**Crawler twin-boom roof bolting rig**

**Who needs it, and why**
- Development crews in coal mines bolt each new length of roadway behind the cutting machine.
- Hand-held drilling is slow and keeps people under open roof. Two people should bolt side by side under a temporary roof.

**Work to be done**
- Roadways 3.6 to 4.2 m high and up to 5.5 m wide. Roof holes over the full width, and rib holes on both sides.
- Each drill: 350 N m, 500 rpm and 15 kN at the bit, both working at once.
- 22 mm hexagon rods (ISO 723), flushed with water at 15 bar.
- At least 1.4 m of hole before a rod is changed.
- At least 1.8 m of roadway bolted from one standing.
- Each operator works at height, with bolts: 150 kg in all.
- The temporary support lifts 100 kg of mesh and holds 30 kN of loose roof.

**Moving through the mine**
- Width up to 1.5 m over everything, length up to 7.2 m, and passage under a 3.6 m roof.
- Mass up to 14 t, for the mine's lifting gear.
- Mean ground pressure up to 100 kPa, on wet floors.
- At least 13 m/min on the level, and slopes of 12°.

**Supply and surroundings**
- 660 V by trailing cable, with 45 kW for the main motor.
- Falling rock, water, coal dust and firedamp. Electrical equipment must suit Group I mines.
- Methane, or any stop button, must cut the power.

**Making it**
- 40 rigs a year.
- The maker is a heavy fabrication shop with its own machining bay. The volume doesn't pay for casting patterns or press dies, and welded assemblies can't be held to machined accuracy.

The designer's answer:

**What the holes ask of the rig**

The bit needs 15 kN. I limit the whole push of a mast on the rock to 17 kN and size the structure for that. The worst place is full reach, with the drill 3.98 m ahead of the boom's pivot. A rib hole then asks 17 × 3.98 = 68 kN m of the swing. A roof hole asks the same of the lift, plus the weights: about 111 kN m by estimate.

**Reaching forward without a long machine**

1. **A slide and a telescope share the reach.** The booms ride on a deck slide with 1,000 mm of stroke, and each telescopes another 1,000. A 2 m telescope alone would make the closed boom about 1 m longer, and the rig 7.5 m instead of 7.0. It would also raise the swing's load to 17 × 5.98 = 102 kN m.

2. **The inner boom is welded from plate.** It measures 100 × 180 mm, with 20 mm flanges and 10 mm webs in S355. A stock box with 10 mm walls has a section modulus of about 210 cm³ against vertical bending; this one has 337. Sideways it has 180 cm³, so a rib hole gives 17 kN × 2.555 m / 180 cm³ = 240 MPa at the mouth.

3. **Bronze pads take up the scatter of welded boxes.** The gap is 10 mm a side. A 7.7 mm pad and a nominal 2 mm shim leave 0.3 mm of play. The booms' side pads are 170 mm wide, so they bear on the flange edges and not only on the thin webs.

**Holding the boom still**

4. **Swing.** Each post turns on a 70 mm king pin held at both ends. One 110 mm cylinder at 350 bar gives 333 kN on a lever of at least 0.218 m, or 72 kN m. It lies inboard, so a rib hole loads its full bore.

5. **Lift.** Two 100 mm cylinders give 550 kN at 350 bar. With the boom level, their lever of 0.357 m holds 196 kN m.

6. **Levelling.** A parallel bar would have to telescope exactly with the boom. A 125 mm cylinder in the platform's rear post does the job through a self-levelling valve, with a hand lever for trim.

**A short mast with a long stroke**

7. **Leaf chains double the feed.** An 800 mm cylinder pushes the feed beam, and the chains move the drill 1,600 mm. A direct cylinder with 1,400 mm of stroke and the same end lengths would be 1,705 mm closed. The whole mast is only 1,475 mm from prong tip to beam end.

8. **The thrust has room for losses.** At 150 bar the 63 mm feed cylinder gives 46.8 kN, or 23.4 kN after doubling. Weights and gib friction should leave 15 kN at the bit.

9. **Rotary actuators aim the mast.** It needs 270° of tilt and 180° of turn, which a cylinder on a simple crank can't give. Helical actuators also serve as the bearings. The tilt asks up to 15 kN m and holds 18.

10. **The drill is direct.** A 160 mL/rev orbital motor is keyed to the spindle. Two 32010 taper roller bearings carry the spindle, the front one takes the thrust, and a water swivel feeds the rod.

**Keeping a narrow carrier upright**

11. **The roof support is also the prop.** One drill at the rib pushes down 2.75 m from the centre line. That tips the rig with 17 × (2.75 − 0.585) = 37 kN m, plus the boom's overhang. Side outriggers would need floor space beside the ribs. The central column presses on the roof instead, and a valve blocks mast extension and feed until it does so with 29 kN.

12. **Three boxes make the column.** They measure 180 × 230, 140 × 190 and 100 × 150 mm, with 10 mm walls. Each of the two 50 mm cylinders gives 35 kN at 180 bar and yields at 41 kN. They are fed through their rods, so no hose runs through the telescope.

13. **Platforms fold.** The fixed floor is 290 mm wide. A 490 mm flap on each side gives standing room and folds up for tramming.

**Tracks and power**

14. **300 mm shoes.** The parts weigh about 12.8 t. With 0.3 t of oil and an estimated 0.2 t of hoses and cables the rig comes to 13.3 t. On two tracks with 2.31 m of contact that is 130 kN / 1.386 m² = 94 kPa.

15. **Drive.** Each track has 10 kN m on a radius of 0.249 m, so the pair pulls 80 kN. A 12° slope with 10% rolling resistance asks 40 kN.

16. **One 45 kW pump set.** A 110 mL pump feeds load-sensing lever valves. Its power limiter allows about 130 L/min at 180 bar.

17. **Hoses.** Bundles hang in loops beside the booms and masts. Lines to the roof support lie folded in the front of the frame and pay out as it moves.

**What the shop makes**

- Structural plates are S355, mostly laser-cut; the thickest slide parts are flame-cut. Hoods, panels and tank are S235. Bent shapes are few, and nothing is cast to order.
- Pin holes and pivots are drilled or bored in line after welding, so weld pull doesn't misalign them.
- The feed beam's ways are milled after welding.
- Pins are 42CrMo4, turned, induction hardened and ground. Shim rings under their circlips take up the scatter of the forks.
- Cylinders, rotary actuators, track drives, chains, rollers, pump, valves and explosion-protected units are bought.

**Order of assembly**

1. Weld the main frame.
2. Run the complete slide onto its rails from the front, before the column blocks the way.
3. Push in the advance beam, and fit column, blade and roof frame.
4. Bolt on the track units, close the chains and add the rear legs.
5. Lower in the pump set, then fit tail, cooler, shelf, tank, starter, hood and side panels.
6. Pin on booms and platforms, and bolt on the masts.
7. Lay the hoses, fill, bleed and test the stops.

For service, the hood lifts off above the tank's cleaning cover, and the tail panel unbolts so that the pump set can come out. Wear pads are reshimmed at the mouths and tails of the boxes.

**Check against the brief**

- **Roadway:** met for roof holes. At 4.2 m height the drill line reaches about 3.3 m from the centre; 2.75 is needed.
- **Rib holes:** met only in part. Level holes square to the rib start about 2.0 m above the floor; lower ones must slope. Will the buyer accept that?
- **Drilling:** 350 N m and 500 rpm are met by one drill. Missed with both at full load: they want 160 L/min and get 130, so they turn at 400 rpm at best, and slower while the feeds draw oil. Is that enough for the buyer, or may the motor exceed 45 × 160 / 130 = 55 kW, with a pump larger than 110 mL?
- **Thrust of 15 kN:** to be tested, since it depends on gib friction. So does the 17 kN limit: with little friction, 150 bar could push with up to 23.4 kN and ask 23.4 × 3.98 = 93 kN m of the swing, which holds 72. The feed pressure must be set from the measured thrust; if friction varies too much for that, swing cylinder and booms must be sized for more.
- **Rods and water:** met; the chuck is 22.6 mm across flats and the water seals are rated at 25 bar.
- **Hole per rod:** met, 1.6 m.
- **One standing:** met beside the roof frame, 2.0 m. Missed near the centre line, where the frame covers the rear of that range and leaves about 1.1 m clear ahead of it. May those bolts take a second standing? A shorter frame would cover less roof.
- **150 kg per operator:** to be proved by a load test.
- **Roof support:** mesh met; 30 kN spread over the frame met by calculation, since with mesh and about 6 kN of its own weight the column stays below the 41 kN at which it yields. On the front edge alone it is missed: 30 × 1.53 = 46 kN m, where the roof tilt holds 42, so that cylinder must be larger. The frame is to be load tested. A temporary roof over both operators is missed: at its widest the frame spans 2.5 m, so near the ribs they stand under open roof. Each platform needs a rock canopy, which the boom must carry. Over a lowered flap it would stand out beyond the 1.5 m allowed, so it must fold for tramming.
- **Width:** met, 1.31 m over the stop buttons.
- **Length:** met, about 7.0 m. For tramming the slide stands 0.5 m ahead of its rear end, because further back the platforms' hoses and hinges don't clear the column.
- **Passage height:** met, 3.27 m, but the column makes the rig tall.
- **Mass:** open. The estimate of 13.3 t leaves only 0.7 t for canopies, inner rails and wider booms; the rig is to be weighed with them.
- **Ground pressure:** open. It is 94 kPa at 13.3 t, but 14 × 9.81 / 1.386 = 99 kPa if the changes use up the full 14 t; to be worked out again from the weighed mass.
- **Speed and slope:** 15 m/min and the pull are met by calculation. Stability on the slope is to be tested.
- **Supply:** met, 660 V and 45 kW.
- **Rock, water and dust:** open. Hood and station roof are 8 mm plate, whose strength against falling rock is still to be worked out. The slide rails and feed ways need wipers.
- **Firedamp:** open, since the complete rig is still to be certified. The lamps and the horn have steel housings; the lighter aluminium ones aren't allowed for Group I by IEC 60079-0.
- **Stops:** missed. Buttons and methane sensor drop the pump motor's contactor, but the control supply and lamps stay live until the isolator is opened, and the trailing cable until the mine's own switch opens. Buttons and sensor must trip that switch too, through a pilot core in the cable and a pilot contact in its inlet; the sensor then needs its own intrinsically safe supply. How long that must last while the cable is dead, and how it is charged, is still to be worked out.
- **Volume:** 40 a year suits cut and welded plate.

The weak spots are the swing's margin of only 6%, and the inner boom's weld ends. With the weights added, these see about 300 MPa in a rib hole and need regular inspection. A crack could drop an operator, so inner and outer boom, and the forks that hold them, must be made wider, to a size set by a fatigue calculation; this adds weight. Tipping with one drill at the rib also needs a test. Tipping forward isn't shown: at full reach both drills ask 34 × (4.56 − 1.175) = 115 kN m over the front idlers, plus the booms' overhang and the push of the roof column, which also stands ahead of them. It must be worked out with the blade as a prop. The mast's last 40° of inward tilt needs the inner flap lowered, which then needs a guard rail like the outer flap's, clear of the mast.

The model that follows doesn't have the canopies, the wider booms and forks, the inner rails, the larger roof tilt cylinder, the wipers or the pilot circuit. They must be in before release.

design.py (build123d, millimetres) builds the pieces and their assembly, and ends with product, the parts list, where each made piece names the folder of its shop programs. Its other words: bodies: what moves as one, the first standing still; joins: how the copies of a body hold; joints: a tree, each at 0 in the pose drawn; stops: copies that meet at the end of a range; loops: pins that close a linkage; couples: gears, screws, belts and cables; cables: drawn only; order: each copy with the way it comes from, and how far; show: about six seconds of the product at work; carries: the load of its use; yearly: how many are made in a year; spec: the ratings, loads, sizes and flows of such a product; drives: what moves each axis; tools: tool points with their payload; tolerances: datums, sizes and fits that matter, by piece. Part 1 of 7:

FILE: design.py
"""Crawler twin-boom roof bolting rig. The front is -x; the left boom stands at -y."""
import math
from collections import namedtuple

from build123d import *


def polar(r, angle, centre=(0, 0)):
    return centre[0] + r * math.cos(math.radians(angle)), centre[1] + r * math.sin(math.radians(angle))


def shifted(points, by):
    return [(x + by[0], y + by[1]) for x, y in points]


# ---------------------------------------------------------------- sizes
X, Y, Z = Vector(1, 0, 0), Vector(0, 1, 0), Vector(0, 0, 1)
BOTH = (-1, 1)
LYING = Plane.YZ.location  # lays a section that is drawn on end along x
HAND = {-1: "left", 1: "right"}
PITCH = {3: 0.5, 4: 0.7, 5: 0.8, 6: 1, 8: 1.25, 10: 1.5, 12: 1.75, 16: 2, 20: 2.5}  # ISO 261
CLEAR = {3: 3.2, 4: 4.5, 5: 5.5, 6: 6.6, 8: 9, 10: 11, 12: 13.5, 16: 17.5, 20: 22}  # ISO 273
HEX_HEAD = {8: (13, 5.3), 10: (16, 6.4), 12: (18, 7.5), 16: (24, 10), 20: (30, 12.5)}  # ISO 4017: across flats, height
CAP_HEAD = {3: (5.5, 2.5), 5: (8.5, 4), 6: (10, 5), 8: (13, 6), 10: (16, 8), 12: (18, 10), 16: (24, 14), 20: (30, 17)}  # ISO 4762: head, key
Circlip = namedtuple("Circlip", "groove slot thickness lug back hole wide gap grams")  # DIN 471
CIRCLIP = {14: Circlip(13.4, 1.1, 1, 3.5, 2.1, 1.7, 3.4, 3.3, 0.6), 20: Circlip(19, 1.3, 1.2, 4, 2.6, 2, 4, 3.6, 1.3), 25: Circlip(23.9, 1.3, 1.2, 4.4, 3, 2, 4, 4.2, 1.9),
           40: Circlip(37.5, 1.85, 1.75, 6, 4.4, 2.5, 5, 5.6, 6), 50: Circlip(47, 2.15, 2, 6.9, 5.1, 2.5, 5, 6.3, 9.8),
           60: Circlip(57, 2.15, 2, 7.4, 5.8, 2.5, 5, 6.3, 13), 70: Circlip(67, 2.65, 2.5, 8.1, 6.6, 3, 6, 7.7, 22)}
BORE_CLIP = Circlip(83.5, 2.65, 2.5, 8.5, 7, 3, 6, 10, 24)  # DIN 472, 80 mm

# pivots
KING_PIN, MAIN_PIN, LIFT_PIN, RAM_PIN, SMALL_PIN, JAW_PIN, CLAMP_PIN = 70, 60, 50, 40, 25, 20, 14
PIN_PLAY = {70: 0.08, 60: 0.08, 50: 0.3, 40: 0.2, 25: 0.1, 20: 0.2, 14: 0.2}
PIN_HEAD, PIN_COLLAR, PIN_RELIEF = 8, 12, (2, 0.4)
PIN_FLOAT = {d: 3 if d >= RAM_PIN else 2 for d in PIN_PLAY}  # from fork to circlip: room for rolled plate, weld pull and paint
PIN_TAIL = {d: 11 if d >= RAM_PIN else 8 for d in PIN_PLAY}
SHIM_OD, PIN_END_PLAY = {14: 20, 20: 28, 25: 35, 40: 50, 50: 62, 60: 75, 70: 90}, 0.2  # DIN 988 rings, picked to leave this play
PIN_FLAT, PIN_STOP, STOP_PLAY = 1, (30, 10, 8), 0.5  # a flat on the head lies against a welded bar
EYE_BOSS_OD, EYE_BUSH_WALL, NIPPLE, NIPPLE_DEPTH, GREASE_WAY = 62, 2, 6, 8, 5
BUSH_WALL, BUSH_L, BOSS_OD, BOSS_L, BOSS_RELIEF, WASHER_T, PIN_BOSS_OD = 2.5, 40, 100, 173, 2, 3, 76
FORK, CHEEK_T = 180, 25  # gap and plates of the main forks
CHEEK_Y, MAIN_GRIP = (FORK + CHEEK_T) / 2, FORK + 2 * CHEEK_T
LUG_GAP, LUG_T, LUG_RISE = 42, 20, 60
LUG_Y, LUG_GRIP = (LUG_GAP + LUG_T) / 2, LUG_GAP + 2 * LUG_T
BUSH_PRESS, BEARING_PRESS = 0.07, 0.03  # interference of a wrapped bush in its H7 seat, and of a bearing ring
EDGE_BREAK, HAND_OPENING = 0.4, 80  # chamfer on the cut edges that a hand meets, and the smallest round hole that gets it
WELD_GAP = 0.4  # play of a tube in the plate that it is welded into
PAD_L, PAD_W, PAD_T, PAD_PITCH, PAD_SINK, PAD_END = 100, 60, 7.7, 50, 2, 55  # wear pads of the telescopes
SIDE_PAD_W = 170  # a boom's side pads reach over the edges of its flanges, which take a wall hole's thrust
SHIM_T = 2  # nominal: each pad is shimmed 0.5 to 4 to the measured box, for 0.3 of play, and again as it wears

# tracks
GAUGE_Y, SHOE_W, LINK, RUN_LINKS, WHEEL_LINKS = 435, 300, 154, 15, 10
SHOE_DROP, LINK_RAIL, LINK_BUSH = 75, 28, 40
WHEEL_R = LINK / 2 / math.sin(math.pi / WHEEL_LINKS)
AXLE_Z, SPROCKET_X = SHOE_DROP + WHEEL_R, 1135
IDLER_X = SPROCKET_X - RUN_LINKS * LINK
TRACK_GAP, TRACK_INNER_T, TRACK_T, TRACK_LOW, TRACK_TOP = 270, 25, 20, 215, 490
ROLLER_XS, CARRIER_X, ROLLER_D, ROLLER_RISE = [-835 + 330 * k for k in range(5)], -137, 96, 64
ROLLER_BOLTS = [(x, y) for x in (-45, 45) for y in (-110, 110)]
CARRIER_SEAT = AXLE_Z + WHEEL_R - LINK_RAIL - ROLLER_D / 2 - ROLLER_RISE
TRACK_BOLTS = [(x, 530) for x in (-1000, -750, -400, 150, 500, 800)] + [(x, 190) for x in (-670, -10, 650)]
DRIVE_PILOT, DRIVE_PCD, DRIVE_BOLTS, HUB_D, SPROCKET_PCD, SPROCKET_BOLTS, SPROCKET_T = 200, 250, 10, 270, 315, 10, 36
IDLER_FOOT, IDLER_BLOCK = [(840, -45), (840, 45)], 70
DRIVE_RIB_L, DRIVE_RIB_W, DRIVE_RIBS = 520, 65, ((620, TRACK_TOP), (690, 160))  # front end and middle height of each
TOP_PLATE_L = 680  # top and bottom plate leave the idler 65 mm of recoil
RING_XS, RING_Z, RING_PITCH, RING_BASE_T, GUARD_BOLTS = (-750, 635), 430, 70, 26, ((768, 270), (768, 440))

# main frame
HALF, SKIRT_T, SKIRT_Z = 600, 10, 640
BELLY_DRAIN = 40
WEB_Y, WEB_T, CROSS_XS, BELLY_Z = 250, 25, (-1100, -200, 560), 250
DECK_FRONT, DECK_REAR, DECK_Z, DECK_T = -1420, 1450, 860, 25
BEAM_Y, BEAM_W, BEAM_H, BEAM_L = 440, 200, 140, 2690
RAIL_Y, RAIL_W, RAIL_T, RAIL_L, GUIDE_BAR_Y = 452, 230, 30, 2770, 392.5
RAIL_Z = DECK_Z + BEAM_H + RAIL_T
GUSSET_XS = [-1262 + 300 * k for k in range(9)]
REAR, FLOOR_Z, BUMPER, BUMPER_D = 2720, 665, (2540, 545), 100
BLADE_Y, BLADE_PIVOT, BLADE_RAM_Z, BLADE_EYE, BLADE_GREASE = 175, (-1172.5, 315), 770, (-1600, 350), 35
BLADE_EDGE, BLADE_LEAN, BLADE_H = (-1970, 10), 60, 200
BLADE_RIB_AT, BLADE_RIB_W, BLADE_RIB_T = 110, 120, 20  # its upper face, measured up the blade
LEG_Y, LEG_PIVOT, LEG_RAM, LEG_EYE, LEG_GRIP = 508, (1600, 200), (1690, 555), (2170, 190), 124
FLOOR_GUSSET_Y, FLOOR_GUSSET_END = 490, 1950

# power unit
SHELF_FRONT, SHELF_Z, SHELF_T, POST_XS, POST_Y, POST = 1220, 1325, 25, (1510, 2060, 2690), 560, 60
PANEL_ZS, PANEL_SEAM, TAIL_ZS = (760, 1080), 2060, (710, 1230)
PANEL_XS = (POST_XS[0] + 15, POST_XS[1] - 15, POST_XS[1] + 15, POST_XS[2] - 15)
HOOD_FRONT, HOOD_WALL, HOOD_TOP, HOOD_T, HOOD_BOLT_XS = 1240, 1870, 2310, 8, (2170, 2570)
MOTOR_X, MOTOR_H, BELL_L = 1860, 225, 230  # IEC 225M
MOTOR_FEET = [(x, y) for x in (149, 460) for y in (-178, 178)]  # IEC 225M
PUMP_BOLTS = [(a * 80.8, b * 80.8) for a in BOTH for b in BOTH]  # SAE D four-bolt flange
TANK_X, TANK_L, TANK_W, TANK_H, TANK_T, TANK_FLOOR_T = 2300, 700, 900, 670, 6, 10  # 310 litres at the working level of 520
TANK_BOLTS = [(x, y) for x in (-290, 290) for y in (-485, 485)]
SUCTION, RETURN, FILLER, OIL_SWITCH = (-230, 330), (180, 250), (180, -250), (-200, -250)
GAUGE_X, GAUGE_ZS, GAUGE_BAR_T = 2410, (100, 354), 12
FILL_GAUGE, TRIP_LEVEL, RETURN_LEVEL = (-150, 480), 210, 130  # above the floor: the gauge at the tail reads from 353 to 607
DRAIN, EARTH_AT = (100, -370), (1700, 110)
PORT_D, PORT_PAD_D, PORT_PAD_T, PORT_PCD, PORT_FLANGE_T = 66, 130, 20, 102, 12
COVER_L, COVER_W, COVER_RIM, COVER_T, GASKET_T = 420, 290, 36, 8, 2
COVER_BOLTS = [(a * (COVER_L - COVER_RIM) / 2, b * (COVER_W - COVER_RIM) / 2) for a in (-1, 0, 1) for b in (-1, 0, 1) if a or b]
STARTER_AT, STARTER_BOLTS = (1515, -250), [(x, y) for x in (-300, 300) for y in (-200, 200)]
BOARD_L, BOARD_W, BOARD_T, BOARD_HOLES = 140, 80, 1.6, [(x, y) for x in (-65, 0, 65) for y in (-35, 35)]
STARTER_GEAR = {"Contactor": (-125, 190), "Safety barrier": (125, 190), "Control supply": (-125, 470)}
ISOLATOR_AT, ISOLATOR_SHAFT, START_AT, BARRIER_XS = (-100, 495), 10, (-235, 540), [24 * k - 60 for k in range(6)]
SIGHT_GLASSES = [(-75, 530), (150, 530), (0, 185)]
BOARD_AT, GEAR_PITCH, GLAND_XS, GLAND_Z = (125, 470), 190, [20 + 32 * k for k in range(8)], 600
SECTION_W, BOOM_BANK, CARRIER_BANK = 46, (11, 260), (13, 330)  # sections of a valve bank, and half its length
VALVE_BOLTS = {bank: [(s * (bank[1] + 20), y) for s in BOTH for y in (-50, 50)] for bank in (BOOM_BANK, CARRIER_BANK)}
TAIL, STATION_AT, STATION_HALF, STATION_REAR, STATION_TOP = REAR + SKIRT_T, (2850, -70, 950), 395, 2990, 1290  # the driving station
TAIL_STOP = (-512, 1100)
COOLER_AT, FILTER_AT, SELECTOR_AT = (2350, 440), (1680, 420), (1930, -522)
COOLER_PITCH, UNIT_PITCH = 400, 70
SUPPLY_AT, WATER_AT, OUTLET_AT = (420, 1180), (440, 760), (440, 880)
STOP_XS, STOP_Z, STOP_PITCH = (1770, 2600), 1235, 70
RATING_PLATE, PANEL_PLATES, COLUMN_PLATES = (90, 95, 1), ((1595, 1180), (1595, 1065)), ((-1622, 1950), (-1622, 1850))
LAMP_X, LAMP_Y, LAMP_Z, HORN_Y, LAMP_PITCH = 1360, 0, 2100, 270, 60

# boom slide and swing posts
SLIDE_FRONT, SLIDE_REAR, SLIDE_HALF, SLIDE_Z, SLIDE_T = 40, 1050, 616, 1100, 30
SHOE_XS, SHOE_L, SHOE_Y, KEEPER_Y, KEEPER_BOLTS = (190, 900), 300, 490.5, 593.5, (-120, -60, 0, 60, 120)
STRINGER_Y, STRINGER_T, STRINGER_TOP = 560, 40, 1210
KEEPER_BLOCK_W, SLIDE_PAD_W = 45, 150
SLIDE_PAD_Y = KEEPER_Y - (KEEPER_BLOCK_W + SLIDE_PAD_W) / 2  # its outer edge lies against the keeper block
KEEPER_T, LINER_T, KEEPER_GREASE = 25, 6, -37
SWING_X, SWING_Y, YOKE_Z, SEAT_T, KING_OD, KING_FLOAT, YOKE_SPLAY = 420, 310, 1445, 20, 110, 0.5, 19
KING_L = YOKE_Z - SLIDE_Z - SEAT_T - 2 * WASHER_T - KING_FLOAT
LEVER_Z, LEVER_EYE, SWING_RAM_X, SWING_RAM_Y, RIB_Y = 1169, (77, -222), 950, 80, 240  # inboard, so that a wall hole loads the full bore
LIFT_Z, LIFT_FOOT, LIFT_EYE, LIFT_RAM_Y = 1610, (-130, 1270), (-1280, -180), 138
LIFT_GRIP, SLIDE_RAM_X, BULKHEAD = 322, 1310, (418, 515, 1780)
POST_REAR, POST_BACK_T, POST_VENT = 80, 20, (20, 1240)

# booms
BOOM_W, BOOM_H, BOOM_WALL, INNER_W, INNER_H = 140, 220, 10, 100, 180
BOOM_DROP, BOOM_HEEL, BOOM_MOUTH, BOOM_REACH, BOOM_ANCHOR, INNER_L = 35, 55, 1480, 1690, 95, 1545
FLANGE_T, SIDE_PAD_SET, MOUTH_RIM, MOUTH_FRAME_XS, DOUBLER_L, TAIL_NIPPLE_X = 20, 70, 35, (10, 102), 610, 940
EAR_T, TIP_T, TIP_SET, TIP_PIN, TIP_NOSE = 15, 20, 90, 145, (-171, -103)
SWING_RANGE, LIFT_RANGE = (-1.6, 40), (-8, 46)
POSE = {-1: (24, 19.5, 430), 1: (35, 7, 10)}  # swing, lift and telescope of each boom

# platforms
LEVEL_PIVOT, LEVEL_FOOT = (700, 480), (640, -140)
TOWER_HALF, TOWER_L, TOWER_TOP, TOWER_T, TRAY_Z, TRAY_END = 145, 310, 1300, 20, 905, 710
FLOOR_FRONT, FLOOR_H, FLOOR_T = -250, 110, 10
CROSS_TUBE, CROSS_TUBE_WALL, CROSS_TUBE_AT, PLATFORM_BACK_T, PLATFORM_BACK_Z = 100, 12.5, (660, 265), 15, 70  # behind the levelling cylinder
HINGE_Y, HINGE_Z, FLAP_X, FLAP_L, FLAP_W, FLAP_ARM_T, FLAP_TUBE, FLAP_TOP = 210, 30, 205, 868, 490, 15, 40, 65
RAIL_D, RAIL_WALL, RAIL_POST_X, RAIL_OUT, RAIL_H, RUNG_ZS = 30, 5, 265, 470, 1060, (260, 660)
HOOP_X, HOOP_IN, HOOP_R, RAIL_PULL = 360, 280, 80, 1200
LOCK_D, LOCK_HOLE, LOCK_SET, LOCK_PULL, LEVELLER_X, LEVELLER_PITCH = 12, 12.5, 32, 60, 590, 200
SOCKET_D, SOCKET_WALL, SOCKET_L, RAIL_LOCK_Z, THRUST_VALVE_X = 40, 4.8, 65, 32, 370
CONSOLE_T, CONSOLE_H, CONSOLE_R = 4, 110, 6
CONSOLE_THREAD_L = 19
TILT_Z, TILT_L, TILT_FOOT_PCD, TILT_PCD, TILT_FLANGE = 610, 340, 255, 255, 290
TURN_X, TURN_Z, TURN_FOOT, TURN_PCD = -590, 815, 105, 140
TURN_BOLTS = [(y, z) for y in (-105, 105) for z in (-110, 0, 110)]

# masts
MAST_FRONT, MAST_REAR, MAST_HALF, MAST_FLOOR, MAST_TOP, MAST_WALL, CRADLE_T = -680, 370, 120, 37, 135, 20, 25
MAST_RAM_X, MAST_RAM_Y, MAST_RAM_Z, GUIDE_Y, GUIDE_D, GUIDE_L, SLEEVE_L = 355, 42, 88, 150, 40, 1130, 240
GIB_X, GIB_L, GIB_H, GIB_Y, GIB_DEPTH, GIB_BOLTS = -530, 450, 40, 110, 15, (-205, -160, -54, 54, 160, 205)
WAY_T, WAY_W, WAY_PLAY = 13, 16, 0.2  # the edges of the feed beam, milled after welding
GIB_SLOT = WAY_T + WAY_PLAY
FEED_FRONT, FEED_REAR, FEED_W, FEED_T, FEED_WEB, FEED_CHEEK_Y, FEED_CHEEK_L = -770, 510, 189.5, 15, 80, 70.5, 135  # the tail keeps the whole gib in play at full stroke
SOLE_Z = MAST_TOP + GIB_H / 2
CROWN_Z = SOLE_Z + FEED_T + FEED_WEB
SHEAVE_XS, SHEAVE_D, CHAIN_H, TONGUE_W = (-705, 455), 80, 15, 36
CHAIN_Y, CHAIN_Z, ANCHOR_BLOCK, CLEVIS_L, THIN_NUT = (SHEAVE_D + CHAIN_H) / 2, (SOLE_Z + CROWN_Z) / 2, (30, 40), 22, 6
TONGUE_X, TAKE_UP, TENSIONER_L = 54, 15, 70
TENSIONER_SET = TONGUE_X + TONGUE_W / 2 + THIN_NUT + TAKE_UP
CUT_OFF_AT, CUT_OFF_BOLTS, NOSE_SET = (122, 302), ((0, 22), (0, 50)), 5
CARRIAGE_X, CARRIAGE_TOP, DRILL_Z, HEAD_X, HEAD_D, HEAD_PCD = FEED_REAR - GIB_L / 2, 290, 425, 245, 100, 136
MOTOR_PILOT, MOTOR_PITCH, MOTOR_SHAFT, KEY_W = 82.55, 106.4, 32, 10  # SAE A flange
BEARING_D, BEARING_OD, BEARING_T, BEARING_ZS, SEAL_D, SEAL_ZS, WATER_Z = 50, 80, 20, (42, 62), 60, (90, 110, 132), 125
BACK_UP_T, LIP_PRESS = 2, 0.4
CLIP_ZS, GREASE_Z = (SEAL_ZS[1] - BACK_UP_T - BORE_CLIP.slot, SEAL_ZS[2] + 8 + BACK_UP_T), 56
CONE_SEAT, CUP_SEAT = BEARING_D + BEARING_PRESS, BEARING_OD - BEARING_PRESS
SPINDLE_TAIL, NUT_PITCH, NOSE_PITCH, KEYWAY_TO, KEYWAY_END, WATER_D = 10, 1.5, 2, 19.3, 58, 7
NOSE_Z, NOSE_THREAD, NOSE_L, CHUCK_L, CHUCK_HEX = 153, 36, 20, 100, 22.6  # for 22 mm hexagon rods to ISO 723
CHUCK_LEAD, CHUCK_SEAL_HEX = (3.5, 6), 21.5
CLAMP_X, CLAMP_BACK_T, CLAMP_GAP, CLAMP_FACE_T, CLAMP_HALF, CLAMP_TOP = -780, 15, 60, 10, 142, 310
CLAMP_BOLTS = [(y, z) for y in (-132, 132) for z in (150, 210)]
JAW_PIVOT, JAW_TAIL, JAW_FOOT, JAW_OPEN, JAW_T = (45, 285), 55, (98, 110), 15, 20
JAW_BITE = 1  # each pocket is this much shallower than half the chuck's hexagon, so that the jaws squeeze the rod before they meet

# roof support
PITCH_X, ADVANCE_Z, ADVANCE_MOUTH, ADVANCE_L, ADVANCE_INNER_L, ADVANCE_ANCHOR = -1440, 620, -1230, 1830, 1680, 400
PITCH_FOOT, PITCH_EYE_Z = (-1270, 970), 1400
PITCH_LUG_TAIL = 300  # above the eye
COLUMN_X, COLUMN_FOOT, COLUMN_RAM_X = -1650, 700, 33
OUTER, MIDDLE, INNER = (180, 230, 10, 1610), (140, 190, 10, 1640), (100, 150, 10, 2020)  # across, fore and aft, wall, length
MIDDLE_OUT, INNER_OUT, COLLAR_L, COLLAR_T, HEAD_L, HEAD_T, ROOT_GAP = 760, 420, 105, 12, 410, 10, 1.5
MIDDLE_Z = COLUMN_FOOT + 80 + MIDDLE_OUT
INNER_Z = MIDDLE_Z + 40 + INNER_OUT
ROOF_Z, ROOF_PIVOT, ROOF_EYE, ROOF_RAM_FOOT, ROOF_TILT = 4170, (1530, -100), (1250, -70), (-1810, 3660), 8
ROOF_L, ROOF_HALF, ROOF_W, ROOF_H, ROOF_WALL, ROOF_CROSS = 1850, 535, 50, 110, 5, 655
BAR_FRONT, BAR_L, BAR_OUT, ARM, ARM_WALL, ARM_SLEEVE = 135, 1780, 670, 70, 8, 80
SCREW_WAY, ARM_L, PORT_SET = 26, 950, 30
ARM_XS = {-1: (860, 1795), 1: (760, 1570)}
SPINE_Y, SOCKET_XS, ROOF_LAMP_Y, ROOF_LAMP_Z = 49.5, (240, 1220), 385, -205
SPINE_GRIP, BEARER_X, BEARER_Y, BEARER_L = round(2 * SPINE_Y + LUG_T), 715, 380, 1125

RAM_NECK, RAM_PISTON, RAM_GLAND, RAM_THREAD = 55, 35, 35, 16
END_THREAD_L = 34  # in the tapped ends of cylinders and guide rods
# Cylinders: bore, rod, tube, closed length, stroke, solid length at the base, width of the base eye and of the rod eye (0: a tapped end), start of the valve block (0: inside), pin, rated bar, length of the rod eye's flat neck
Ram = namedtuple("Ram", "bore rod tube closed stroke base base_eye rod_eye valve pin bar neck", defaults=[RAM_PIN, 210, RAM_NECK])
RAMS = {
    "Blade": Ram(63, 35, 75, 536, 110, 110, 41, 39, 15),
    "Leg": Ram(80, 40, 95, 438, 225, 20, 82, 41, 0),
    "Slide": Ram(80, 50, 95, 1200, 1000, 20, 41, 41, 15),
    "Swing": Ram(110, 56, 130, 443, 175, 30, 41, 41, 15, LIFT_PIN, 350, 105),
    "Lift": Ram(100, 56, 120, 1110, 340, 215, 45, 45, 170, LIFT_PIN, 350),
    "Telescope": Ram(70, 45, 78, 1450, 1000, 155, 79, 79, 0),
    "Levelling": Ram(125, 56, 150, 498, 192, 20, 179, 99, 15, bar=350),
    "Advance": Ram(63, 45, 76, 1695, 1000, 400, 119, 79, 0),
    "Pitch": Ram(100, 50, 120, 405, 170, 30, 99, 41, 15, bar=350),
    "Roof": Ram(80, 45, 95, 470, 160, 80, 119, 78, 15, bar=350),
    # The column cylinders are fed through their rods, from head and foot, so that no hose lies inside the telescope
    "Upper column": Ram(50, 40, 62, 2060, 1000, 900, 0, 0, 0),
    "Lower column": Ram(50, 40, 62, 1145, 1000, 30, 0, 0, 0),
    "Side bar": Ram(40, 28, 50, 1022, 670, 200, 0, 0, 0),
    "Extension": Ram(50, 30, 60, 1135, 800, 140, 0, 0, 0),
    "Feed": Ram(63, 40, 75, 1105, 800, 140, 0, 0, 0),
}
CLAMP_RAM = Ram(32, 16, 40, 159, 18, 35, 59, 35, 0)

# outlines: main frame
FRAME_WEB_OUTLINE = [(-1350, DECK_Z - DECK_T), (-1350, 330, 60), (-1230, 160, 60), (880, 160, 40), (930, 500, 60), (2300, 500),
                     (2400, 460), (2610, 460, 60), (2610, SKIRT_Z), (DECK_REAR, SKIRT_Z), (DECK_REAR, DECK_Z - DECK_T)]
FRAME_WEB_WINDOW = (ADVANCE_MOUTH + PAD_END, ADVANCE_Z, 110, 50, 24)
BELLY_PLATE_CORNERS = (CROSS_XS[0] - 30, -WEB_Y, 860, WEB_Y)
DECK_WINDOW = (DECK_FRONT, 0, 600, 270, 30)
DECK_OPENING = (DECK_REAR, 0, 170, 400, 30)
SKIRT_OUTLINE = [(-1400, DECK_Z), (-1400, 580, 10), (-1345, 580, 10), (-1315, SKIRT_Z, 40), (DECK_REAR, SKIRT_Z), (DECK_REAR, DECK_Z)]
RAIL_GUSSET_OUTLINE = [(0, 0), (50, 0), (50, 12), (10, 80), (0, 80)]
STEP_PLATE_OUTLINE = [(SKIRT_T - HALF, FLOOR_Z), (HALF - SKIRT_T, FLOOR_Z), (HALF - SKIRT_T, DECK_Z), (200, DECK_Z), (200, 720, 30),
                      (-200, 720, 30), (-200, DECK_Z), (SKIRT_T - HALF, DECK_Z)]
REAR_FLOOR_WINDOW = (1800, -355, 340, 110, 40)
FLOOR_GUSSET_OUTLINE = [(DECK_REAR + 32, FLOOR_Z), (FLOOR_GUSSET_END, FLOOR_Z), (FLOOR_GUSSET_END, FLOOR_Z + 20), (1600, DECK_Z - 10, 60),
                        (DECK_REAR + 20, DECK_Z - 10), (DECK_REAR + 20, FLOOR_Z + 12)]
LUG_OUTLINE = [(-52, -LUG_RISE), (52, -LUG_RISE), (40, 44, 40), (-40, 44, 40)]

# outlines: blade and rear legs
BLADE_RIB_ROOT = polar(BLADE_RIB_AT, BLADE_LEAN, BLADE_EDGE)
BLADE_ARM_OUTLINE = [(BLADE_PIVOT[0] + 52, BLADE_PIVOT[1] + 68, 50), (-1450, 290), (-1700, 250), polar(BLADE_H - 20, BLADE_LEAN, BLADE_EDGE),
                     BLADE_RIB_ROOT, polar(BLADE_RIB_W, BLADE_LEAN - 90, BLADE_RIB_ROOT), (-1600, 120), (BLADE_PIVOT[0] + 52, BLADE_PIVOT[1] - 40, 50)]
BLADE_LUG_OUTLINE = [(-70, -170), (70, -170), (40, 44, 42), (-40, 44, 42)]
BLADE_CORNERS = (0, 15 - HALF, BLADE_H, HALF - 15)
BLADE_WING_OUTLINE = [(BLADE_EDGE[0] - 40, 10), (-1760, 10, 10), (-1760, 110, 20), (-1850, 200, 10), (-1905, 200, 10)]
LEG_BRACKET_OUTLINE = [(1480, SKIRT_Z), (1480, 150, 20), (1650, 150, 45), (1650, 490), (1738, 507, 46), (1738, SKIRT_Z)]
LEG_BRACKET_WEB_CORNERS = (LUG_T - LEG_GRIP / 2, 170, LEG_GRIP / 2 - LUG_T, SKIRT_Z)
LEG_PLATE_OUTLINE = [(1548, 268, 50), (1548, 160, 50), (2130, 12), (2400, 12, 70), (2330, 234, 90), (2130, 234, 42), (2110, 125, 20)]
LEG_FOOT_CORNERS = (2130, -60, 2310, 60, 15)
LEG_SPACER_CORNERS = (-LUG_GAP / 2, 140, LUG_GAP / 2, 205)

# outlines: track units
TRACK_INNER_PLATE_OUTLINE = [(-1290, TRACK_LOW), (-950, 160), (640, 160), (670, 138), (SPROCKET_X + 165, 138, 80), (SPROCKET_X + 165, 512, 150),
                             (925, 512), (860, 570), (-1100, 570), (-1290, TRACK_TOP)]
TRACK_OUTER_PLATE_OUTLINE = [(-1290, TRACK_LOW, 15), (790, TRACK_LOW, 15), (790, TRACK_TOP, 15), (CARRIER_X + 170, TRACK_TOP),
                             (CARRIER_X + 130, 600, 70), (CARRIER_X - 130, 600, 70), (CARRIER_X - 170, TRACK_TOP), (-1290, TRACK_TOP, 15)]
TRACK_BOTTOM_PLATE_CORNERS = (-900, -TRACK_GAP / 2, 770, TRACK_GAP / 2)
DRIVE_RIB_OUTLINE = [(0, 0), (DRIVE_RIB_L, 0), (DRIVE_RIB_L, 15), (DRIVE_RIB_L - 130, DRIVE_RIB_W, 60), (0, DRIVE_RIB_W)]
SPROCKET_GUARD_CORNERS = (750, 170, 1040, 540, 20)
TRAVEL_MOTOR_OUTLINE = [(0, -300), (80, -300), (DRIVE_PILOT / 2, -260), (DRIVE_PILOT / 2, -TRACK_GAP / 2), (145, -TRACK_GAP / 2),
                        (145, -108), (90, -108), (90, 20), (105, 20), (105, 50), (0, 50)]
TRAVEL_HUB_OUTLINE = [(90.05, -106), (HUB_D / 2, -106), (HUB_D / 2, -43), (175, -43), (175, -SPROCKET_T / 2), (HUB_D / 2, -SPROCKET_T / 2),
                      (HUB_D / 2, 150, 20), (0, 150), (0, 50.1), (105.05, 50.1), (105.05, 19.9), (90.05, 19.9)]

# outlines: power unit
SHELF_CORNERS = (SHELF_FRONT - 30, -HALF, REAR + SKIRT_T, HALF, 15)
SHELF_WINDOW = (1620, 230, 380, 130, 40)
SIDE_PANEL_WINDOW = (SELECTOR_AT[0], 1195, 140, 170, 10)
SIDE_PANEL_OPENING = (1900, 790, 30, 110, 14)
SIDE_DOOR_WINDOW = (2150, 790, 30, 110, 14)
TAIL_PANEL_WINDOW = (STATION_AT[1], 1185, 700, 70, 30)
STATION_CHEEK_OUTLINE = [(TAIL, 800), (STATION_REAR, STATION_AT[2] - 30, 20), (STATION_REAR, 1230, 40), (2900, STATION_TOP, 10), (TAIL, STATION_TOP)]
HOOD_SIDE_OUTLINE = [(HOOD_FRONT, HOOD_TOP), (HOOD_FRONT, 2205), (HOOD_WALL, 2205, 10), (HOOD_WALL, SHELF_Z), (REAR + SKIRT_T, SHELF_Z), (REAR + SKIRT_T, HOOD_TOP)]
HOOD_SIDE_WINDOW = (GAUGE_X, 1490, 100, 230, 10)
HOOD_SIDE_OPENING = (2240, 2240, 50, 60, 20)
HOOD_FASCIA_OUTLINE = [(HOOD_T - HALF, HOOD_TOP - HOOD_T), (HOOD_T - HALF, 2205), (-130, 2205), (-130, 2010, 20), (380, 2010, 20),
                       (380, 2205), (HALF - HOOD_T, 2205), (HALF - HOOD_T, HOOD_TOP - HOOD_T)]
HOOD_FASCIA_WINDOW = (LAMP_Y, LAMP_Z + 30, 160, 200, 70)
LAMP_BRACKET_CORNERS = (-60, 2030, 370, HOOD_TOP - HOOD_T)
HOOD_WALL_CORNERS = (HOOD_T - HALF, SHELF_Z + 20, HALF - HOOD_T, HOOD_TOP - HOOD_T)
HOOD_WALL_WINDOW = (250, 2120, 240, 130, 40)
TANK_BAFFLE_CORNERS = (TANK_T - TANK_W / 2, 0, TANK_W / 2 - TANK_T, 480)
TANK_BAFFLE_WINDOW = (-300, 120, 180, 120, 30)
BELL_HOUSING_OUTLINE = [(0, 175.05), (0, 224), (-20, 224), (-20, 185), (25 - BELL_L, 140), (-BELL_L, 140), (-BELL_L, 76.25), (25 - BELL_L, 76.25),
                        (25 - BELL_L, 128), (-10, 175.05)]
LAMP_OUTLINE = [(0, 0), (45, 0), (62, 40), (62, 85), (68, 85), (68, 105), (54, 105), (54, 98), (0, 102)]
HORN_OUTLINE = [(0, 0), (45, 0), (45, 45), (85, 105), (80, 105), (25, 50), (0, 50)]

# outlines: boom slide and swing posts
SLIDE_BASE_CORNERS = (SLIDE_FRONT, -SLIDE_HALF, SLIDE_REAR, SLIDE_HALF, 15)
SLIDE_BASE_WINDOW = (820, 190, 200, 60, 25)
KEEPER_CORNERS = (-SHOE_L / 2, -48, SHOE_L / 2, 24, 5)
SLIDE_LUG_OUTLINE = [(-65, 150), (-42, -44, 40), (44, -44, 40), (44, 60, 20), (140, 125), (140, 150)]
SLIDE_FRONT_WALL_HALF = [(STRINGER_Y - STRINGER_T / 2, SLIDE_Z), (STRINGER_Y - STRINGER_T / 2, STRINGER_TOP), (390, YOKE_Z)]
SLIDE_FRONT_WALL_OUTLINE = [(s * y, z) for s in BOTH for y, z in SLIDE_FRONT_WALL_HALF[::s]]
SLIDE_FRONT_WALL_WINDOW = (0, SLIDE_Z, 390, 340, 50)
SLIDE_REAR_WALL_HALF = [(580, SLIDE_Z), (580, 1255), (440, 1255, 100), (RIB_Y + 40, 1320, 100)]
SLIDE_REAR_WALL_OUTLINE = [(s * y, *rest) for s in BOTH for y, *rest in SLIDE_REAR_WALL_HALF[::s]]
SLIDE_RIB_OUTLINE = [(600, SLIDE_Z), (SLIDE_REAR - 20, SLIDE_Z), (SLIDE_REAR - 20, 1245), (720, YOKE_Z), (600, YOKE_Z)]
SLIDE_YOKE_CORNERS = (575, -400, 730, 400, 20)
SLIDE_SIDE_OUTLINE = [(BULKHEAD[0] - 5, SLIDE_Z), (SLIDE_REAR, SLIDE_Z), (SLIDE_REAR, 1255, 10), (840, 1255, 10), (840, 1730, 30),
                      (650, 1730, 5), (650, 1860, 10), (BULKHEAD[0] - 5, 1860)]
HOSE_BULKHEAD_OUTLINE = [(65, -80), (65, 80), (-62, 80, 40), (-62, -80, 70)]
SLIDE_STRINGER_OUTLINE = [(SLIDE_FRONT + 10, SLIDE_Z), (SLIDE_REAR - 20, SLIDE_Z), (SLIDE_REAR - 20, STRINGER_TOP), (430, STRINGER_TOP, 60), (SLIDE_FRONT + 10, 1125, 10)]
SWING_LEVER_OUTLINE = [(-108, -122, 15), (LEVER_EYE[0] - 25, LEVER_EYE[1] - 56, 55), (LEVER_EYE[0] + 56, LEVER_EYE[1] - 56, 55), (LEVER_EYE[0] + 56, -130, 60),
                       (POST_REAR + 10, 122, 15), (-108, 122, 15)]
SWING_ANCHOR_CORNERS = (SWING_RAM_X - 48, 10 - RIB_Y, SLIDE_REAR - 20, RIB_Y - 10)
POST_DOUBLER_OUTLINE = [(-68, 1222, 15), (68, 1222, 15), (68, 1555, 15), (-114, 1555, 15), (-158, 1455, 48), (-68, 1290, 40)]
POST_CHEEK_OUTLINE = [(POST_REAR, LEVER_Z + LUG_GRIP / 2), (POST_REAR, 1400), (25, 1425, 50), (25, 1490, 30), (POST_REAR, 1505, 15), (POST_REAR, LIFT_Z + 80, 78),
                      (-72, LIFT_Z + 80, 78), (-172, 1455, 60), (-100, 1322, 14), (-182, 1322, 52), (-182, LEVER_Z + LUG_GRIP / 2, 54)]
POST_DIAPHRAGM_CORNERS = (-105, -FORK / 2, POST_REAR, FORK / 2)
POST_FRONT_CORNERS = (-FORK / 2, LEVER_Z + LUG_GRIP / 2, FORK / 2, 1360)

# outlines: booms
INNER_BOOM_WEB_WINDOW = (INNER_L, 0, 128, 46, 22)
BOOM_EAR_OUTLINE = [(-350, 0, 60), (-290, -88), (-110, -88), (-50, -118, 40), (83, -118, 78), (83, 30, 70), (-70, 88), (-290, 88)]
COLLAR_PLATE_OUTLINE = [(-1230, 140, 25), (-1230, -60), (LIFT_EYE[0] - 55, -130, 30), (LIFT_EYE[0] - 55, -235, 50), (LIFT_EYE[0] + 50, -235, 50),
                        (-1170, -130), (-1085, -130, 15), (-1085, 140, 25)]
TIP_PLATE_OUTLINE = [(200, 68), (200, -68), (70, -78), (TIP_NOSE[0] - 30, TIP_NOSE[1] - 55, 43), (TIP_NOSE[0] - 55, TIP_NOSE[1] + 15, 43), (-30, 85, 70), (70, 68)]

# outlines: platforms
PLATFORM_CHEEK_OUTLINE = [(FLOOR_FRONT + 20, 0), (400, 0), (590, -190, 30), (735, -190, 30), (735, 390), (778, 440, 40), (778, 560, 70),
                          (620, 560, 70), (590, 230), (460, FLOOR_H), (FLOOR_FRONT + 20, FLOOR_H)]
PLATFORM_FRONT_OUTLINE = [(-HINGE_Y - 30, 0, 28), (HINGE_Y + 30, 0, 28), (HINGE_Y + 30, 60, 28), (TOWER_HALF, FLOOR_H), (-TOWER_HALF, FLOOR_H), (-HINGE_Y - 30, 60, 28)]
PLATFORM_FRONT_WINDOW = (0, 58, 130, 60, 10)
HINGE_EAR_OUTLINE = [(MAIN_GRIP / 2, 0), (HINGE_Y + 30, 0, 28), (HINGE_Y + 30, 60, 28), (TOWER_HALF, FLOOR_H), (MAIN_GRIP / 2, FLOOR_H)]
PLATFORM_EDGE_CORNERS = (FLOOR_FRONT + 20, 0, FLAP_X + FLAP_L / 2 + 1, FLOOR_H)
PLATFORM_FLOOR_CORNERS = (FLOOR_FRONT, -TOWER_HALF, 440, TOWER_HALF)
PLATFORM_FLOOR_WINDOW = (170, 0, 180, 130, 40)
PLATFORM_BELLY_CORNERS = (FLOOR_FRONT + 20, -FORK / 2, 402, FORK / 2)
PLATFORM_BACK_CORNERS = (-FORK / 2, PLATFORM_BACK_Z, FORK / 2, CROSS_TUBE_AT[1] + CROSS_TUBE / 2 - CROSS_TUBE_WALL)
POST_GUARD_CORNERS = (0, -FORK / 2, 220, FORK / 2)
TOWER_FRONT_CORNERS = (-TOWER_HALF, FLOOR_H + FLOOR_T, TOWER_HALF, TOWER_TOP - 12)
TOWER_FRONT_WINDOW = (0, 255, 135, 115, 20)
TOWER_FRONT_OPENING = (0, 830, 75, 85, 15)
TOWER_SIDE_CORNERS = (TOWER_T, FLOOR_H + FLOOR_T, TOWER_L, TRAY_Z - 12)
TOWER_SIDE_WINDOW = (150, 270, 130, 200, 60)
TRAY_GUSSET_OUTLINE = [(500, TRAY_Z - 12), (500, 755, 10), (TRAY_END, 820), (TRAY_END, TRAY_Z - 12)]
CONSOLE_END_CORNERS = (-TOWER_HALF, 820, TOWER_HALF, TOWER_TOP - 12)
CONSOLE_END_WINDOW = (0, 990, 200, 110, 40)
FLAP_ARM_OUTLINE = [(-85, -HINGE_Z), (-85, -58, 8), (10, -58, 20), (90, -20), (FLAP_W, 5, 8), (FLAP_W, FLAP_TOP - 5), (-12, FLAP_TOP - 5, 10),
                    (-LOCK_SET - 15, LOCK_SET + 9, 14), (-LOCK_SET - 15, 15, 14), (-30, 0, 10), (-30, -HINGE_Z, 8)]

# outlines: wrists
TILT_ACTUATOR_OUTLINE = [(0, -10), (60, -10), (60, 0), (TILT_FLANGE / 2, 0), (TILT_FLANGE / 2, 22), (107, 22), (107, 240), (110, 250), (110, TILT_L - 27),
                         (55.05, TILT_L - 27), (55.05, 80.1), (70.05, 80.1), (70.05, 29.9), (0, 29.9)]
TILT_ACTUATOR_SHAFT_OUTLINE = [(0, 30), (70, 30), (70, 80), (55, 80), (55, TILT_L - 25), (TILT_FLANGE / 2, TILT_L - 25), (TILT_FLANGE / 2, TILT_L),
                               (35, TILT_L), (35, TILT_L + 8), (0, TILT_L + 8)]
WRIST_WEB_CORNERS = (TURN_X + TURN_FOOT + 20, -165, -TILT_L - 25, 165)
WRIST_WEB_WINDOW = (-415, 0, 50, 220, 20)
TURN_ACTUATOR_OUTLINE = [(0, -375), (92, -375, 8), (92, -340), (89, -335), (89, -215), (95, -215), (95, -180), (92, -180), (92, -95), (85, -90), (85, -30), (0, -30)]
TURN_ACTUATOR_SHAFT_OUTLINE = [(0, -330), (70, -330), (70, -280), (55, -280), (55, -28), (92, -28), (92, 0), (35, 0), (35, 8), (0, 8)]

# outlines: masts
MAST_CRADLE_CORNERS = (-215, -160, 200, 160, 20)
MAST_FLOOR_CORNERS = (MAST_FRONT, -MAST_HALF - 15, MAST_REAR, MAST_HALF + 15)
MAST_WALL_OUTLINE = [(MAST_FRONT, MAST_FLOOR), (MAST_REAR, MAST_FLOOR), (MAST_REAR, MAST_TOP), (GIB_X - GIB_L / 2, MAST_TOP), (GIB_X - GIB_L / 2, 90, 10)]
MAST_END_WINDOW = (-8, MAST_TOP, 36, 40, 10)
GUIDE_SLEEVE_PROFILE = [(23, 0), (30, 0), (30, SLEEVE_L), (23, SLEEVE_L), (22, SLEEVE_L - 1), (22, SLEEVE_L - BUSH_L), (21, SLEEVE_L - BUSH_L),
                        (21, BUSH_L), (22, BUSH_L), (22, 1)]
TONGUE_TIP = CHAIN_Y + ANCHOR_BLOCK[0] / 2 - GIB_Y
ANCHOR_HALF = [(18, -15, 8), (TONGUE_X - TONGUE_W / 2, TONGUE_TIP), (TONGUE_X + TONGUE_W / 2, TONGUE_TIP), (TONGUE_X + TONGUE_W, -15, 10), (GIB_L / 2, -15), (GIB_L / 2, 15)]
CHAIN_ANCHOR_OUTLINE = [(s * x, *rest) for s in BOTH for x, *rest in ANCHOR_HALF[::s]]
FEED_LUG_OUTLINE = [(-45, SOLE_Z - FEED_T / 2), (-30, MAST_RAM_Z - 30, 20), (36, MAST_RAM_Z - 30), (36, SOLE_Z - FEED_T / 2)]
FEED_GUSSET_OUTLINE = [(FEED_FRONT + 20, SOLE_Z - FEED_T / 2), (FEED_FRONT + 20, MAST_RAM_Z - 30), (FEED_FRONT + 40, MAST_RAM_Z - 30),
                       (FEED_FRONT + 125, SOLE_Z - FEED_T), (FEED_FRONT + 125, SOLE_Z - FEED_T / 2)]
FEED_CHEEK_CORNERS = (0, CHAIN_Z - FEED_WEB / 2, FEED_CHEEK_L, CHAIN_Z + FEED_WEB / 2)
FEED_NOSE_OUTLINE = [(-94, CROWN_Z + FEED_T / 2), (150, CROWN_Z + FEED_T / 2), (150, 420), (90, 420, 10), (60, 345, 20), (-94, 345, 10)]
HOSE_PLATE_OUTLINE = [(FEED_FRONT, 190, 10), (-690, 190, 10), (-560, 340, 20), (-560, 525, 10), (FEED_FRONT, 525, 10)]
CHAIN_SHEAVE_PROFILE = [(14.5, 0), (22, 0), (22, 22), (48, 22), (48, 27), (SHEAVE_D / 2, 27), (SHEAVE_D / 2, 52), (48, 52), (48, 57),
                        (22, 57), (22, FEED_WEB - 1), (14.5, FEED_WEB - 1), (14, FEED_WEB - 1.5), (14, 0.5)]
HEAD_BRACKET_OUTLINE = [(-80, CARRIAGE_TOP), (80, CARRIAGE_TOP), (80, DRILL_Z + 80, 45), (-80, DRILL_Z + 80, 45)]
CARRIAGE_CHEEK_OUTLINE = [(115, CARRIAGE_TOP), (345, CARRIAGE_TOP), (345, 365, 15), (215, 400, 15), (175, 400, 15), (115, 325, 10)]
CARRIAGE_CHEEK_WINDOW = (275, 330, 100, 36, 17)
SPINDLE_HOUSING_PROFILE = [(41.8, 0), (77, 0), (78, 1), (78, 25), (HEAD_D / 2, 25), (HEAD_D / 2, 148), (HEAD_D / 2 - 2, 150), (41, 150),
                           (CUP_SEAT / 2, 149), (CUP_SEAT / 2, BEARING_ZS[1]), (36, BEARING_ZS[1]), (36, BEARING_ZS[0]), (CUP_SEAT / 2, BEARING_ZS[0]),
                           (CUP_SEAT / 2, 9), (41.3, 8), (41.3, 0.5)]
SPINDLE_PROFILE = [(16.5, SPINDLE_TAIL), (23.5, SPINDLE_TAIL), (BEARING_D / 2, 11.5), (BEARING_D / 2, 24), (CONE_SEAT / 2, 25),
                   (CONE_SEAT / 2, BEARING_ZS[1] + BEARING_T), (SEAL_D / 2, BEARING_ZS[1] + BEARING_T), (SEAL_D / 2, NOSE_Z - 4),
                   (SEAL_D / 2 - 2, NOSE_Z), (16.5, NOSE_Z), (16.5, NOSE_Z + 4), (NOSE_THREAD / 2, NOSE_Z + 4), (NOSE_THREAD / 2, NOSE_Z + NOSE_L - 2),
                   (NOSE_THREAD / 2 - 2, NOSE_Z + NOSE_L), (4.5, NOSE_Z + NOSE_L), (4.5, WATER_Z - 8), (0, WATER_Z - 8), (0, 68),
                   (15.5, 68), (15.5, 63), (20.5, 63), (20.5, KEYWAY_END), (MOTOR_SHAFT / 2, KEYWAY_END), (MOTOR_SHAFT / 2, 10.5)]
CHUCK_PROFILE = [(NOSE_THREAD / 2, 0), (38, 0), (40, 2), (40, 60), (30, 70), (30, CHUCK_L - 3), (27, CHUCK_L), (11 + CHUCK_LEAD[0], CHUCK_L), (11, CHUCK_L - CHUCK_LEAD[1]), (11, 30),
                 (16.5, 30), (16.5, NOSE_L + 5), (18.5, NOSE_L + 5), (18.5, NOSE_L), (NOSE_THREAD / 2, NOSE_L)]
SPINDLE_BEARING_CUP_OUTLINE = [(34, 0), (BEARING_OD / 2, 0, 1), (BEARING_OD / 2, 15.5), (38, 15.5)]
SPINDLE_BEARING_CONE_OUTLINE = [(BEARING_D / 2, 0.5), (34.05, 0.5), (37.92, 15.5), (32, 17), (32, BEARING_T), (BEARING_D / 2, BEARING_T, 1)]
SPINDLE_SEAL_OUTLINE = [(32, 0), (BEARING_OD / 2, 0), (BEARING_OD / 2, 8), (37.5, 8), (37.5, 2.2), (33, 2.2), (33, 7.6), (32, 7.6), (SEAL_D / 2 - LIP_PRESS, 5.8)]
GREASE_NIPPLE_OUTLINE = [(0, -5.5), (2.4, -5.5), (3, -4.9), (3, 3), (2.45, 4.4), (2.45, 5.8), (3.25, 6.8), (3.25, 7.9), (1.6, 10.5), (0, 10.5)]
CLAMP_BACK_OUTLINE = [(-CLAMP_HALF, 25), (CLAMP_HALF, 25), (GUIDE_Y + 30, 60, 20), (GUIDE_Y + 30, 115, 20), (CLAMP_HALF, 135),
                      (CLAMP_HALF, CLAMP_TOP, 10), (-CLAMP_HALF, CLAMP_TOP, 10), (-CLAMP_HALF, 135), (-GUIDE_Y - 30, 115, 20),
                      (-GUIDE_Y - 30, 60, 20)]
CLAMP_FACE_CORNERS = (-CLAMP_HALF - 4, 25, CLAMP_HALF + 4, CLAMP_TOP, 10)
PRONG_PROFILE = [(0, 0), (16, 0), (16, 70), (6, 100), (0, 100)]
# Half a hexagon about the drill line: shut, the jaws are a ring spanner, whose parallel flanks can't cam them open
JAW_POCKET = [(0.2, 30), (0.2, CHUCK_HEX / 2), *[polar(CHUCK_HEX / math.sqrt(3), angle, (-JAW_BITE, 0)) for angle in (60, 0, -60)], (0.2, -CHUCK_HEX / 2), (0.2, -30)]

CLAMP_JAW_OUTLINE = [(-22, -20, 18), (JAW_TAIL + 15, -15, 14), (JAW_TAIL + 15, 15, 14), (28, 30, 10), (18, 140, 40), (-18, 182, 10),
                     *shifted(JAW_POCKET, (-JAW_PIVOT[0], DRILL_Z - JAW_PIVOT[1])), (-22, 60, 20)]

# outlines: roof support
HORN_PLATE_OUTLINE = [(200, -68), (70, -68), (-80, -85, 70), (-80, 60, 60), (40, 130), (125, 300), (125, 395, 42), (215, 395, 42), (215, 300), (200, 150)]
COLUMN_DOUBLER_CORNERS = (-55, 970, 55, 2180, 10)
PITCH_LUG_OUTLINE = [(-LUG_RISE, -52), (44, -40, 40), (44, 12, 40), (15 - LUG_RISE, PITCH_LUG_TAIL), (-LUG_RISE, PITCH_LUG_TAIL)]
COLLAR_EAR_OUTLINE = [(0, -12), (-80, -20, 30), (-80, 20 - COLLAR_L, 30), (0, 12 - COLLAR_L)]
COLUMN_FOOT_OUTLINE = [(-1735, 900, 20), (-1830, 760, 100), (-1830, 365, 190), (-1400, 420, 100), (-1335, 560, 60), (-1335, 720, 60), (-1565, 900, 20)]
HEAD_CHEEK_OUTLINE = [(COLUMN_X + 55, 3730), (COLUMN_X + 55, ROOF_Z + 50, 48), (COLUMN_X - 55, ROOF_Z + 50, 48), (COLUMN_X - 55, 3800, 40),
                      (ROOF_RAM_FOOT[0] - 45, 3690, 40), (ROOF_RAM_FOOT[0] - 45, 3616, 40), (COLUMN_X - 20, 3616)]
ROOF_SPINE_OUTLINE = [(ROOF_CROSS + 50, 15), (ROOF_CROSS + 50, -20), (ROOF_EYE[0] - 40, -115, 60), (ROOF_PIVOT[0] + 30, -155, 60), (ROOF_L - 20, -20), (ROOF_L - 20, 15)]
ROOF_GUSSET_OUTLINE = [(0, 12), (12, 0), (70, 0), (70, 6), (6, 70), (0, 70)]
LAMP_GUARD_BACK_CORNERS = (-80, -295, 80, 0)
LAMP_GUARD_SIDE_OUTLINE = [(-140, -45, 10), (-140, -305, 10), (20, -305), (50, -270), (50, -90), (15, -45)]


# ---------------------------------------------------------------- features
def bolt_circle(pcd, count, centre=(0, 0)):
    return [polar(pcd / 2, 360 * (k + 0.5) / count, centre) for k in range(count)]


def pair(pitch, centre=(0, 0), angle=0):
    return [polar(s * pitch / 2, angle, centre) for s in BOTH]


def outline(corners, mode=Mode.ADD):
    """A polygon in the open sketch; a corner (x, y, r) is rounded."""
    face = Face(Wire.make_polygon([c[:2] for c in corners]))
    for x, y, r in (c for c in corners if len(c) == 3):
        face = face.fillet_2d(r, [face.vertices().sort_by_distance((x, y, 0))[0]])
    add(face, mode=mode)


def panel(x0, y0, x1, y1, r=0, mode=Mode.ADD):
    """A rectangle between two corners in the open sketch."""
    with Locations(((x0 + x1) / 2, (y0 + y1) / 2)):
        if r:
            RectangleRounded(abs(x1 - x0), abs(y1 - y0), r, mode=mode)
        else:
            Rectangle(abs(x1 - x0), abs(y1 - y0), mode=mode)


def window(x, y, w, h, r):
    panel(x - w / 2, y - h / 2, x + w / 2, y + h / 2, r, Mode.SUBTRACT)


def holes(d, *centres):
    with Locations(*centres):
        Circle(d / 2, mode=Mode.SUBTRACT)


def openings(face, least):
    """A plate's windows, slots and hand holes, without its bolt and pin holes."""
    return [wire for wire in face.inner_wires() if len(wire.edges()) > 1 or 2 * wire.edges()[0].radius >= least]


def break_edges(part, least=HAND_OPENING):
    """Chamfers the outline and the openings on both faces of a plate, or on both ends of a section."""
    faces = part.faces().filter_by(Plane.XY)
    chamfer([edge for face in faces for wire in (face.outer_wire(), *openings(face, least)) for edge in wire.edges()], EDGE_BREAK)


def block(x0, x1, y0, y1, z0, z1, mode=Mode.ADD):
    with Locations(((x0 + x1) / 2, (y0 + y1) / 2, (z0 + z1) / 2)):
        Box(abs(x1 - x0), abs(y1 - y0), abs(z1 - z0), mode=mode)


def stud(d, length, way, *starts, mode=Mode.ADD):
    with Locations(*[Plane(p, z_dir=way) for p in starts]):
        Cylinder(d / 2, length, align=(Align.CENTER, Align.CENTER, Align.MIN), mode=mode)


def drill(d, depth, way, *starts):
    stud(d, depth, way, *starts, mode=Mode.SUBTRACT)


def tap(d, depth, way, *starts):
    """Blind threads, with the core hole three pitches deeper."""
    drill(d, depth, way, *starts)
    drill(d - PITCH[d], depth + 3 * PITCH[d], way, *starts)


def grease_way(depth, way, *starts):
    """The thread for a DIN 71412 nipple, and the hole that leads on from it."""
    drill(NIPPLE, NIPPLE_DEPTH, way, *starts)
    drill(GREASE_WAY, depth, way, *starts)


def hollow_section(w, h, wall, r=None):
    """EN 10219 box section in the open sketch."""
    RectangleRounded(w, h, r or 2 * wall)
    RectangleRounded(w - 2 * wall, h - 2 * wall, (r or 2 * wall) - wall, mode=Mode.SUBTRACT)


def ring_section(d, wall):
    Circle(d / 2)
    Circle(d / 2 - wall, mode=Mode.SUBTRACT)


def pad_holes(d, z, w, h, wall):
    """Two holes in each wall of a box section, for the wear pads centred at z."""
    for way, half in ((X, w / 2), (-X, w / 2), (Y, h / 2), (-Y, h / 2)):
        drill(d, wall, -way, *[Z * (z + s * PAD_PITCH / 2) + way * half for s in BOTH])


def mouth_holes(w, h, wall):
    """For the bolts of the four mouth pads, and for grease to the two that bear the load."""
    pad_holes(CLEAR[8], PAD_END, w, h, wall)
    for s in BOTH:
        drill(NIPPLE, wall, Y * -s, (0, s * h / 2, PAD_END))


# ---------------------------------------------------------------- families
def pivot_pin(d, grip):
    """A headed pin with a DIN 471 groove; the larger ones have a flat against turning."""
    r, head, (groove, slot) = (d - PIN_PLAY[d]) / 2, (d + PIN_COLLAR) / 2, CIRCLIP[d][:2]
    neck, end = grip + PIN_FLOAT[d], grip + PIN_TAIL[d]
    with BuildPart() as part:
        with BuildSketch(Plane.XZ):
            outline([(0, -PIN_HEAD), (head - 1, -PIN_HEAD), (head, 1 - PIN_HEAD), (head, 0), (r, 0), (r, end - 1), (r - 1, end), (0, end)])
            panel(groove / 2, neck, d, neck + slot, mode=Mode.SUBTRACT)
            panel(r - PIN_RELIEF[1], 0, d, PIN_RELIEF[0], mode=Mode.SUBTRACT)
        revolve(axis=Axis.Z)
        if d >= RAM_PIN:
            block(d / 2 + PIN_FLAT, d, -d, d, -PIN_HEAD, 0, Mode.SUBTRACT)
    return part.part
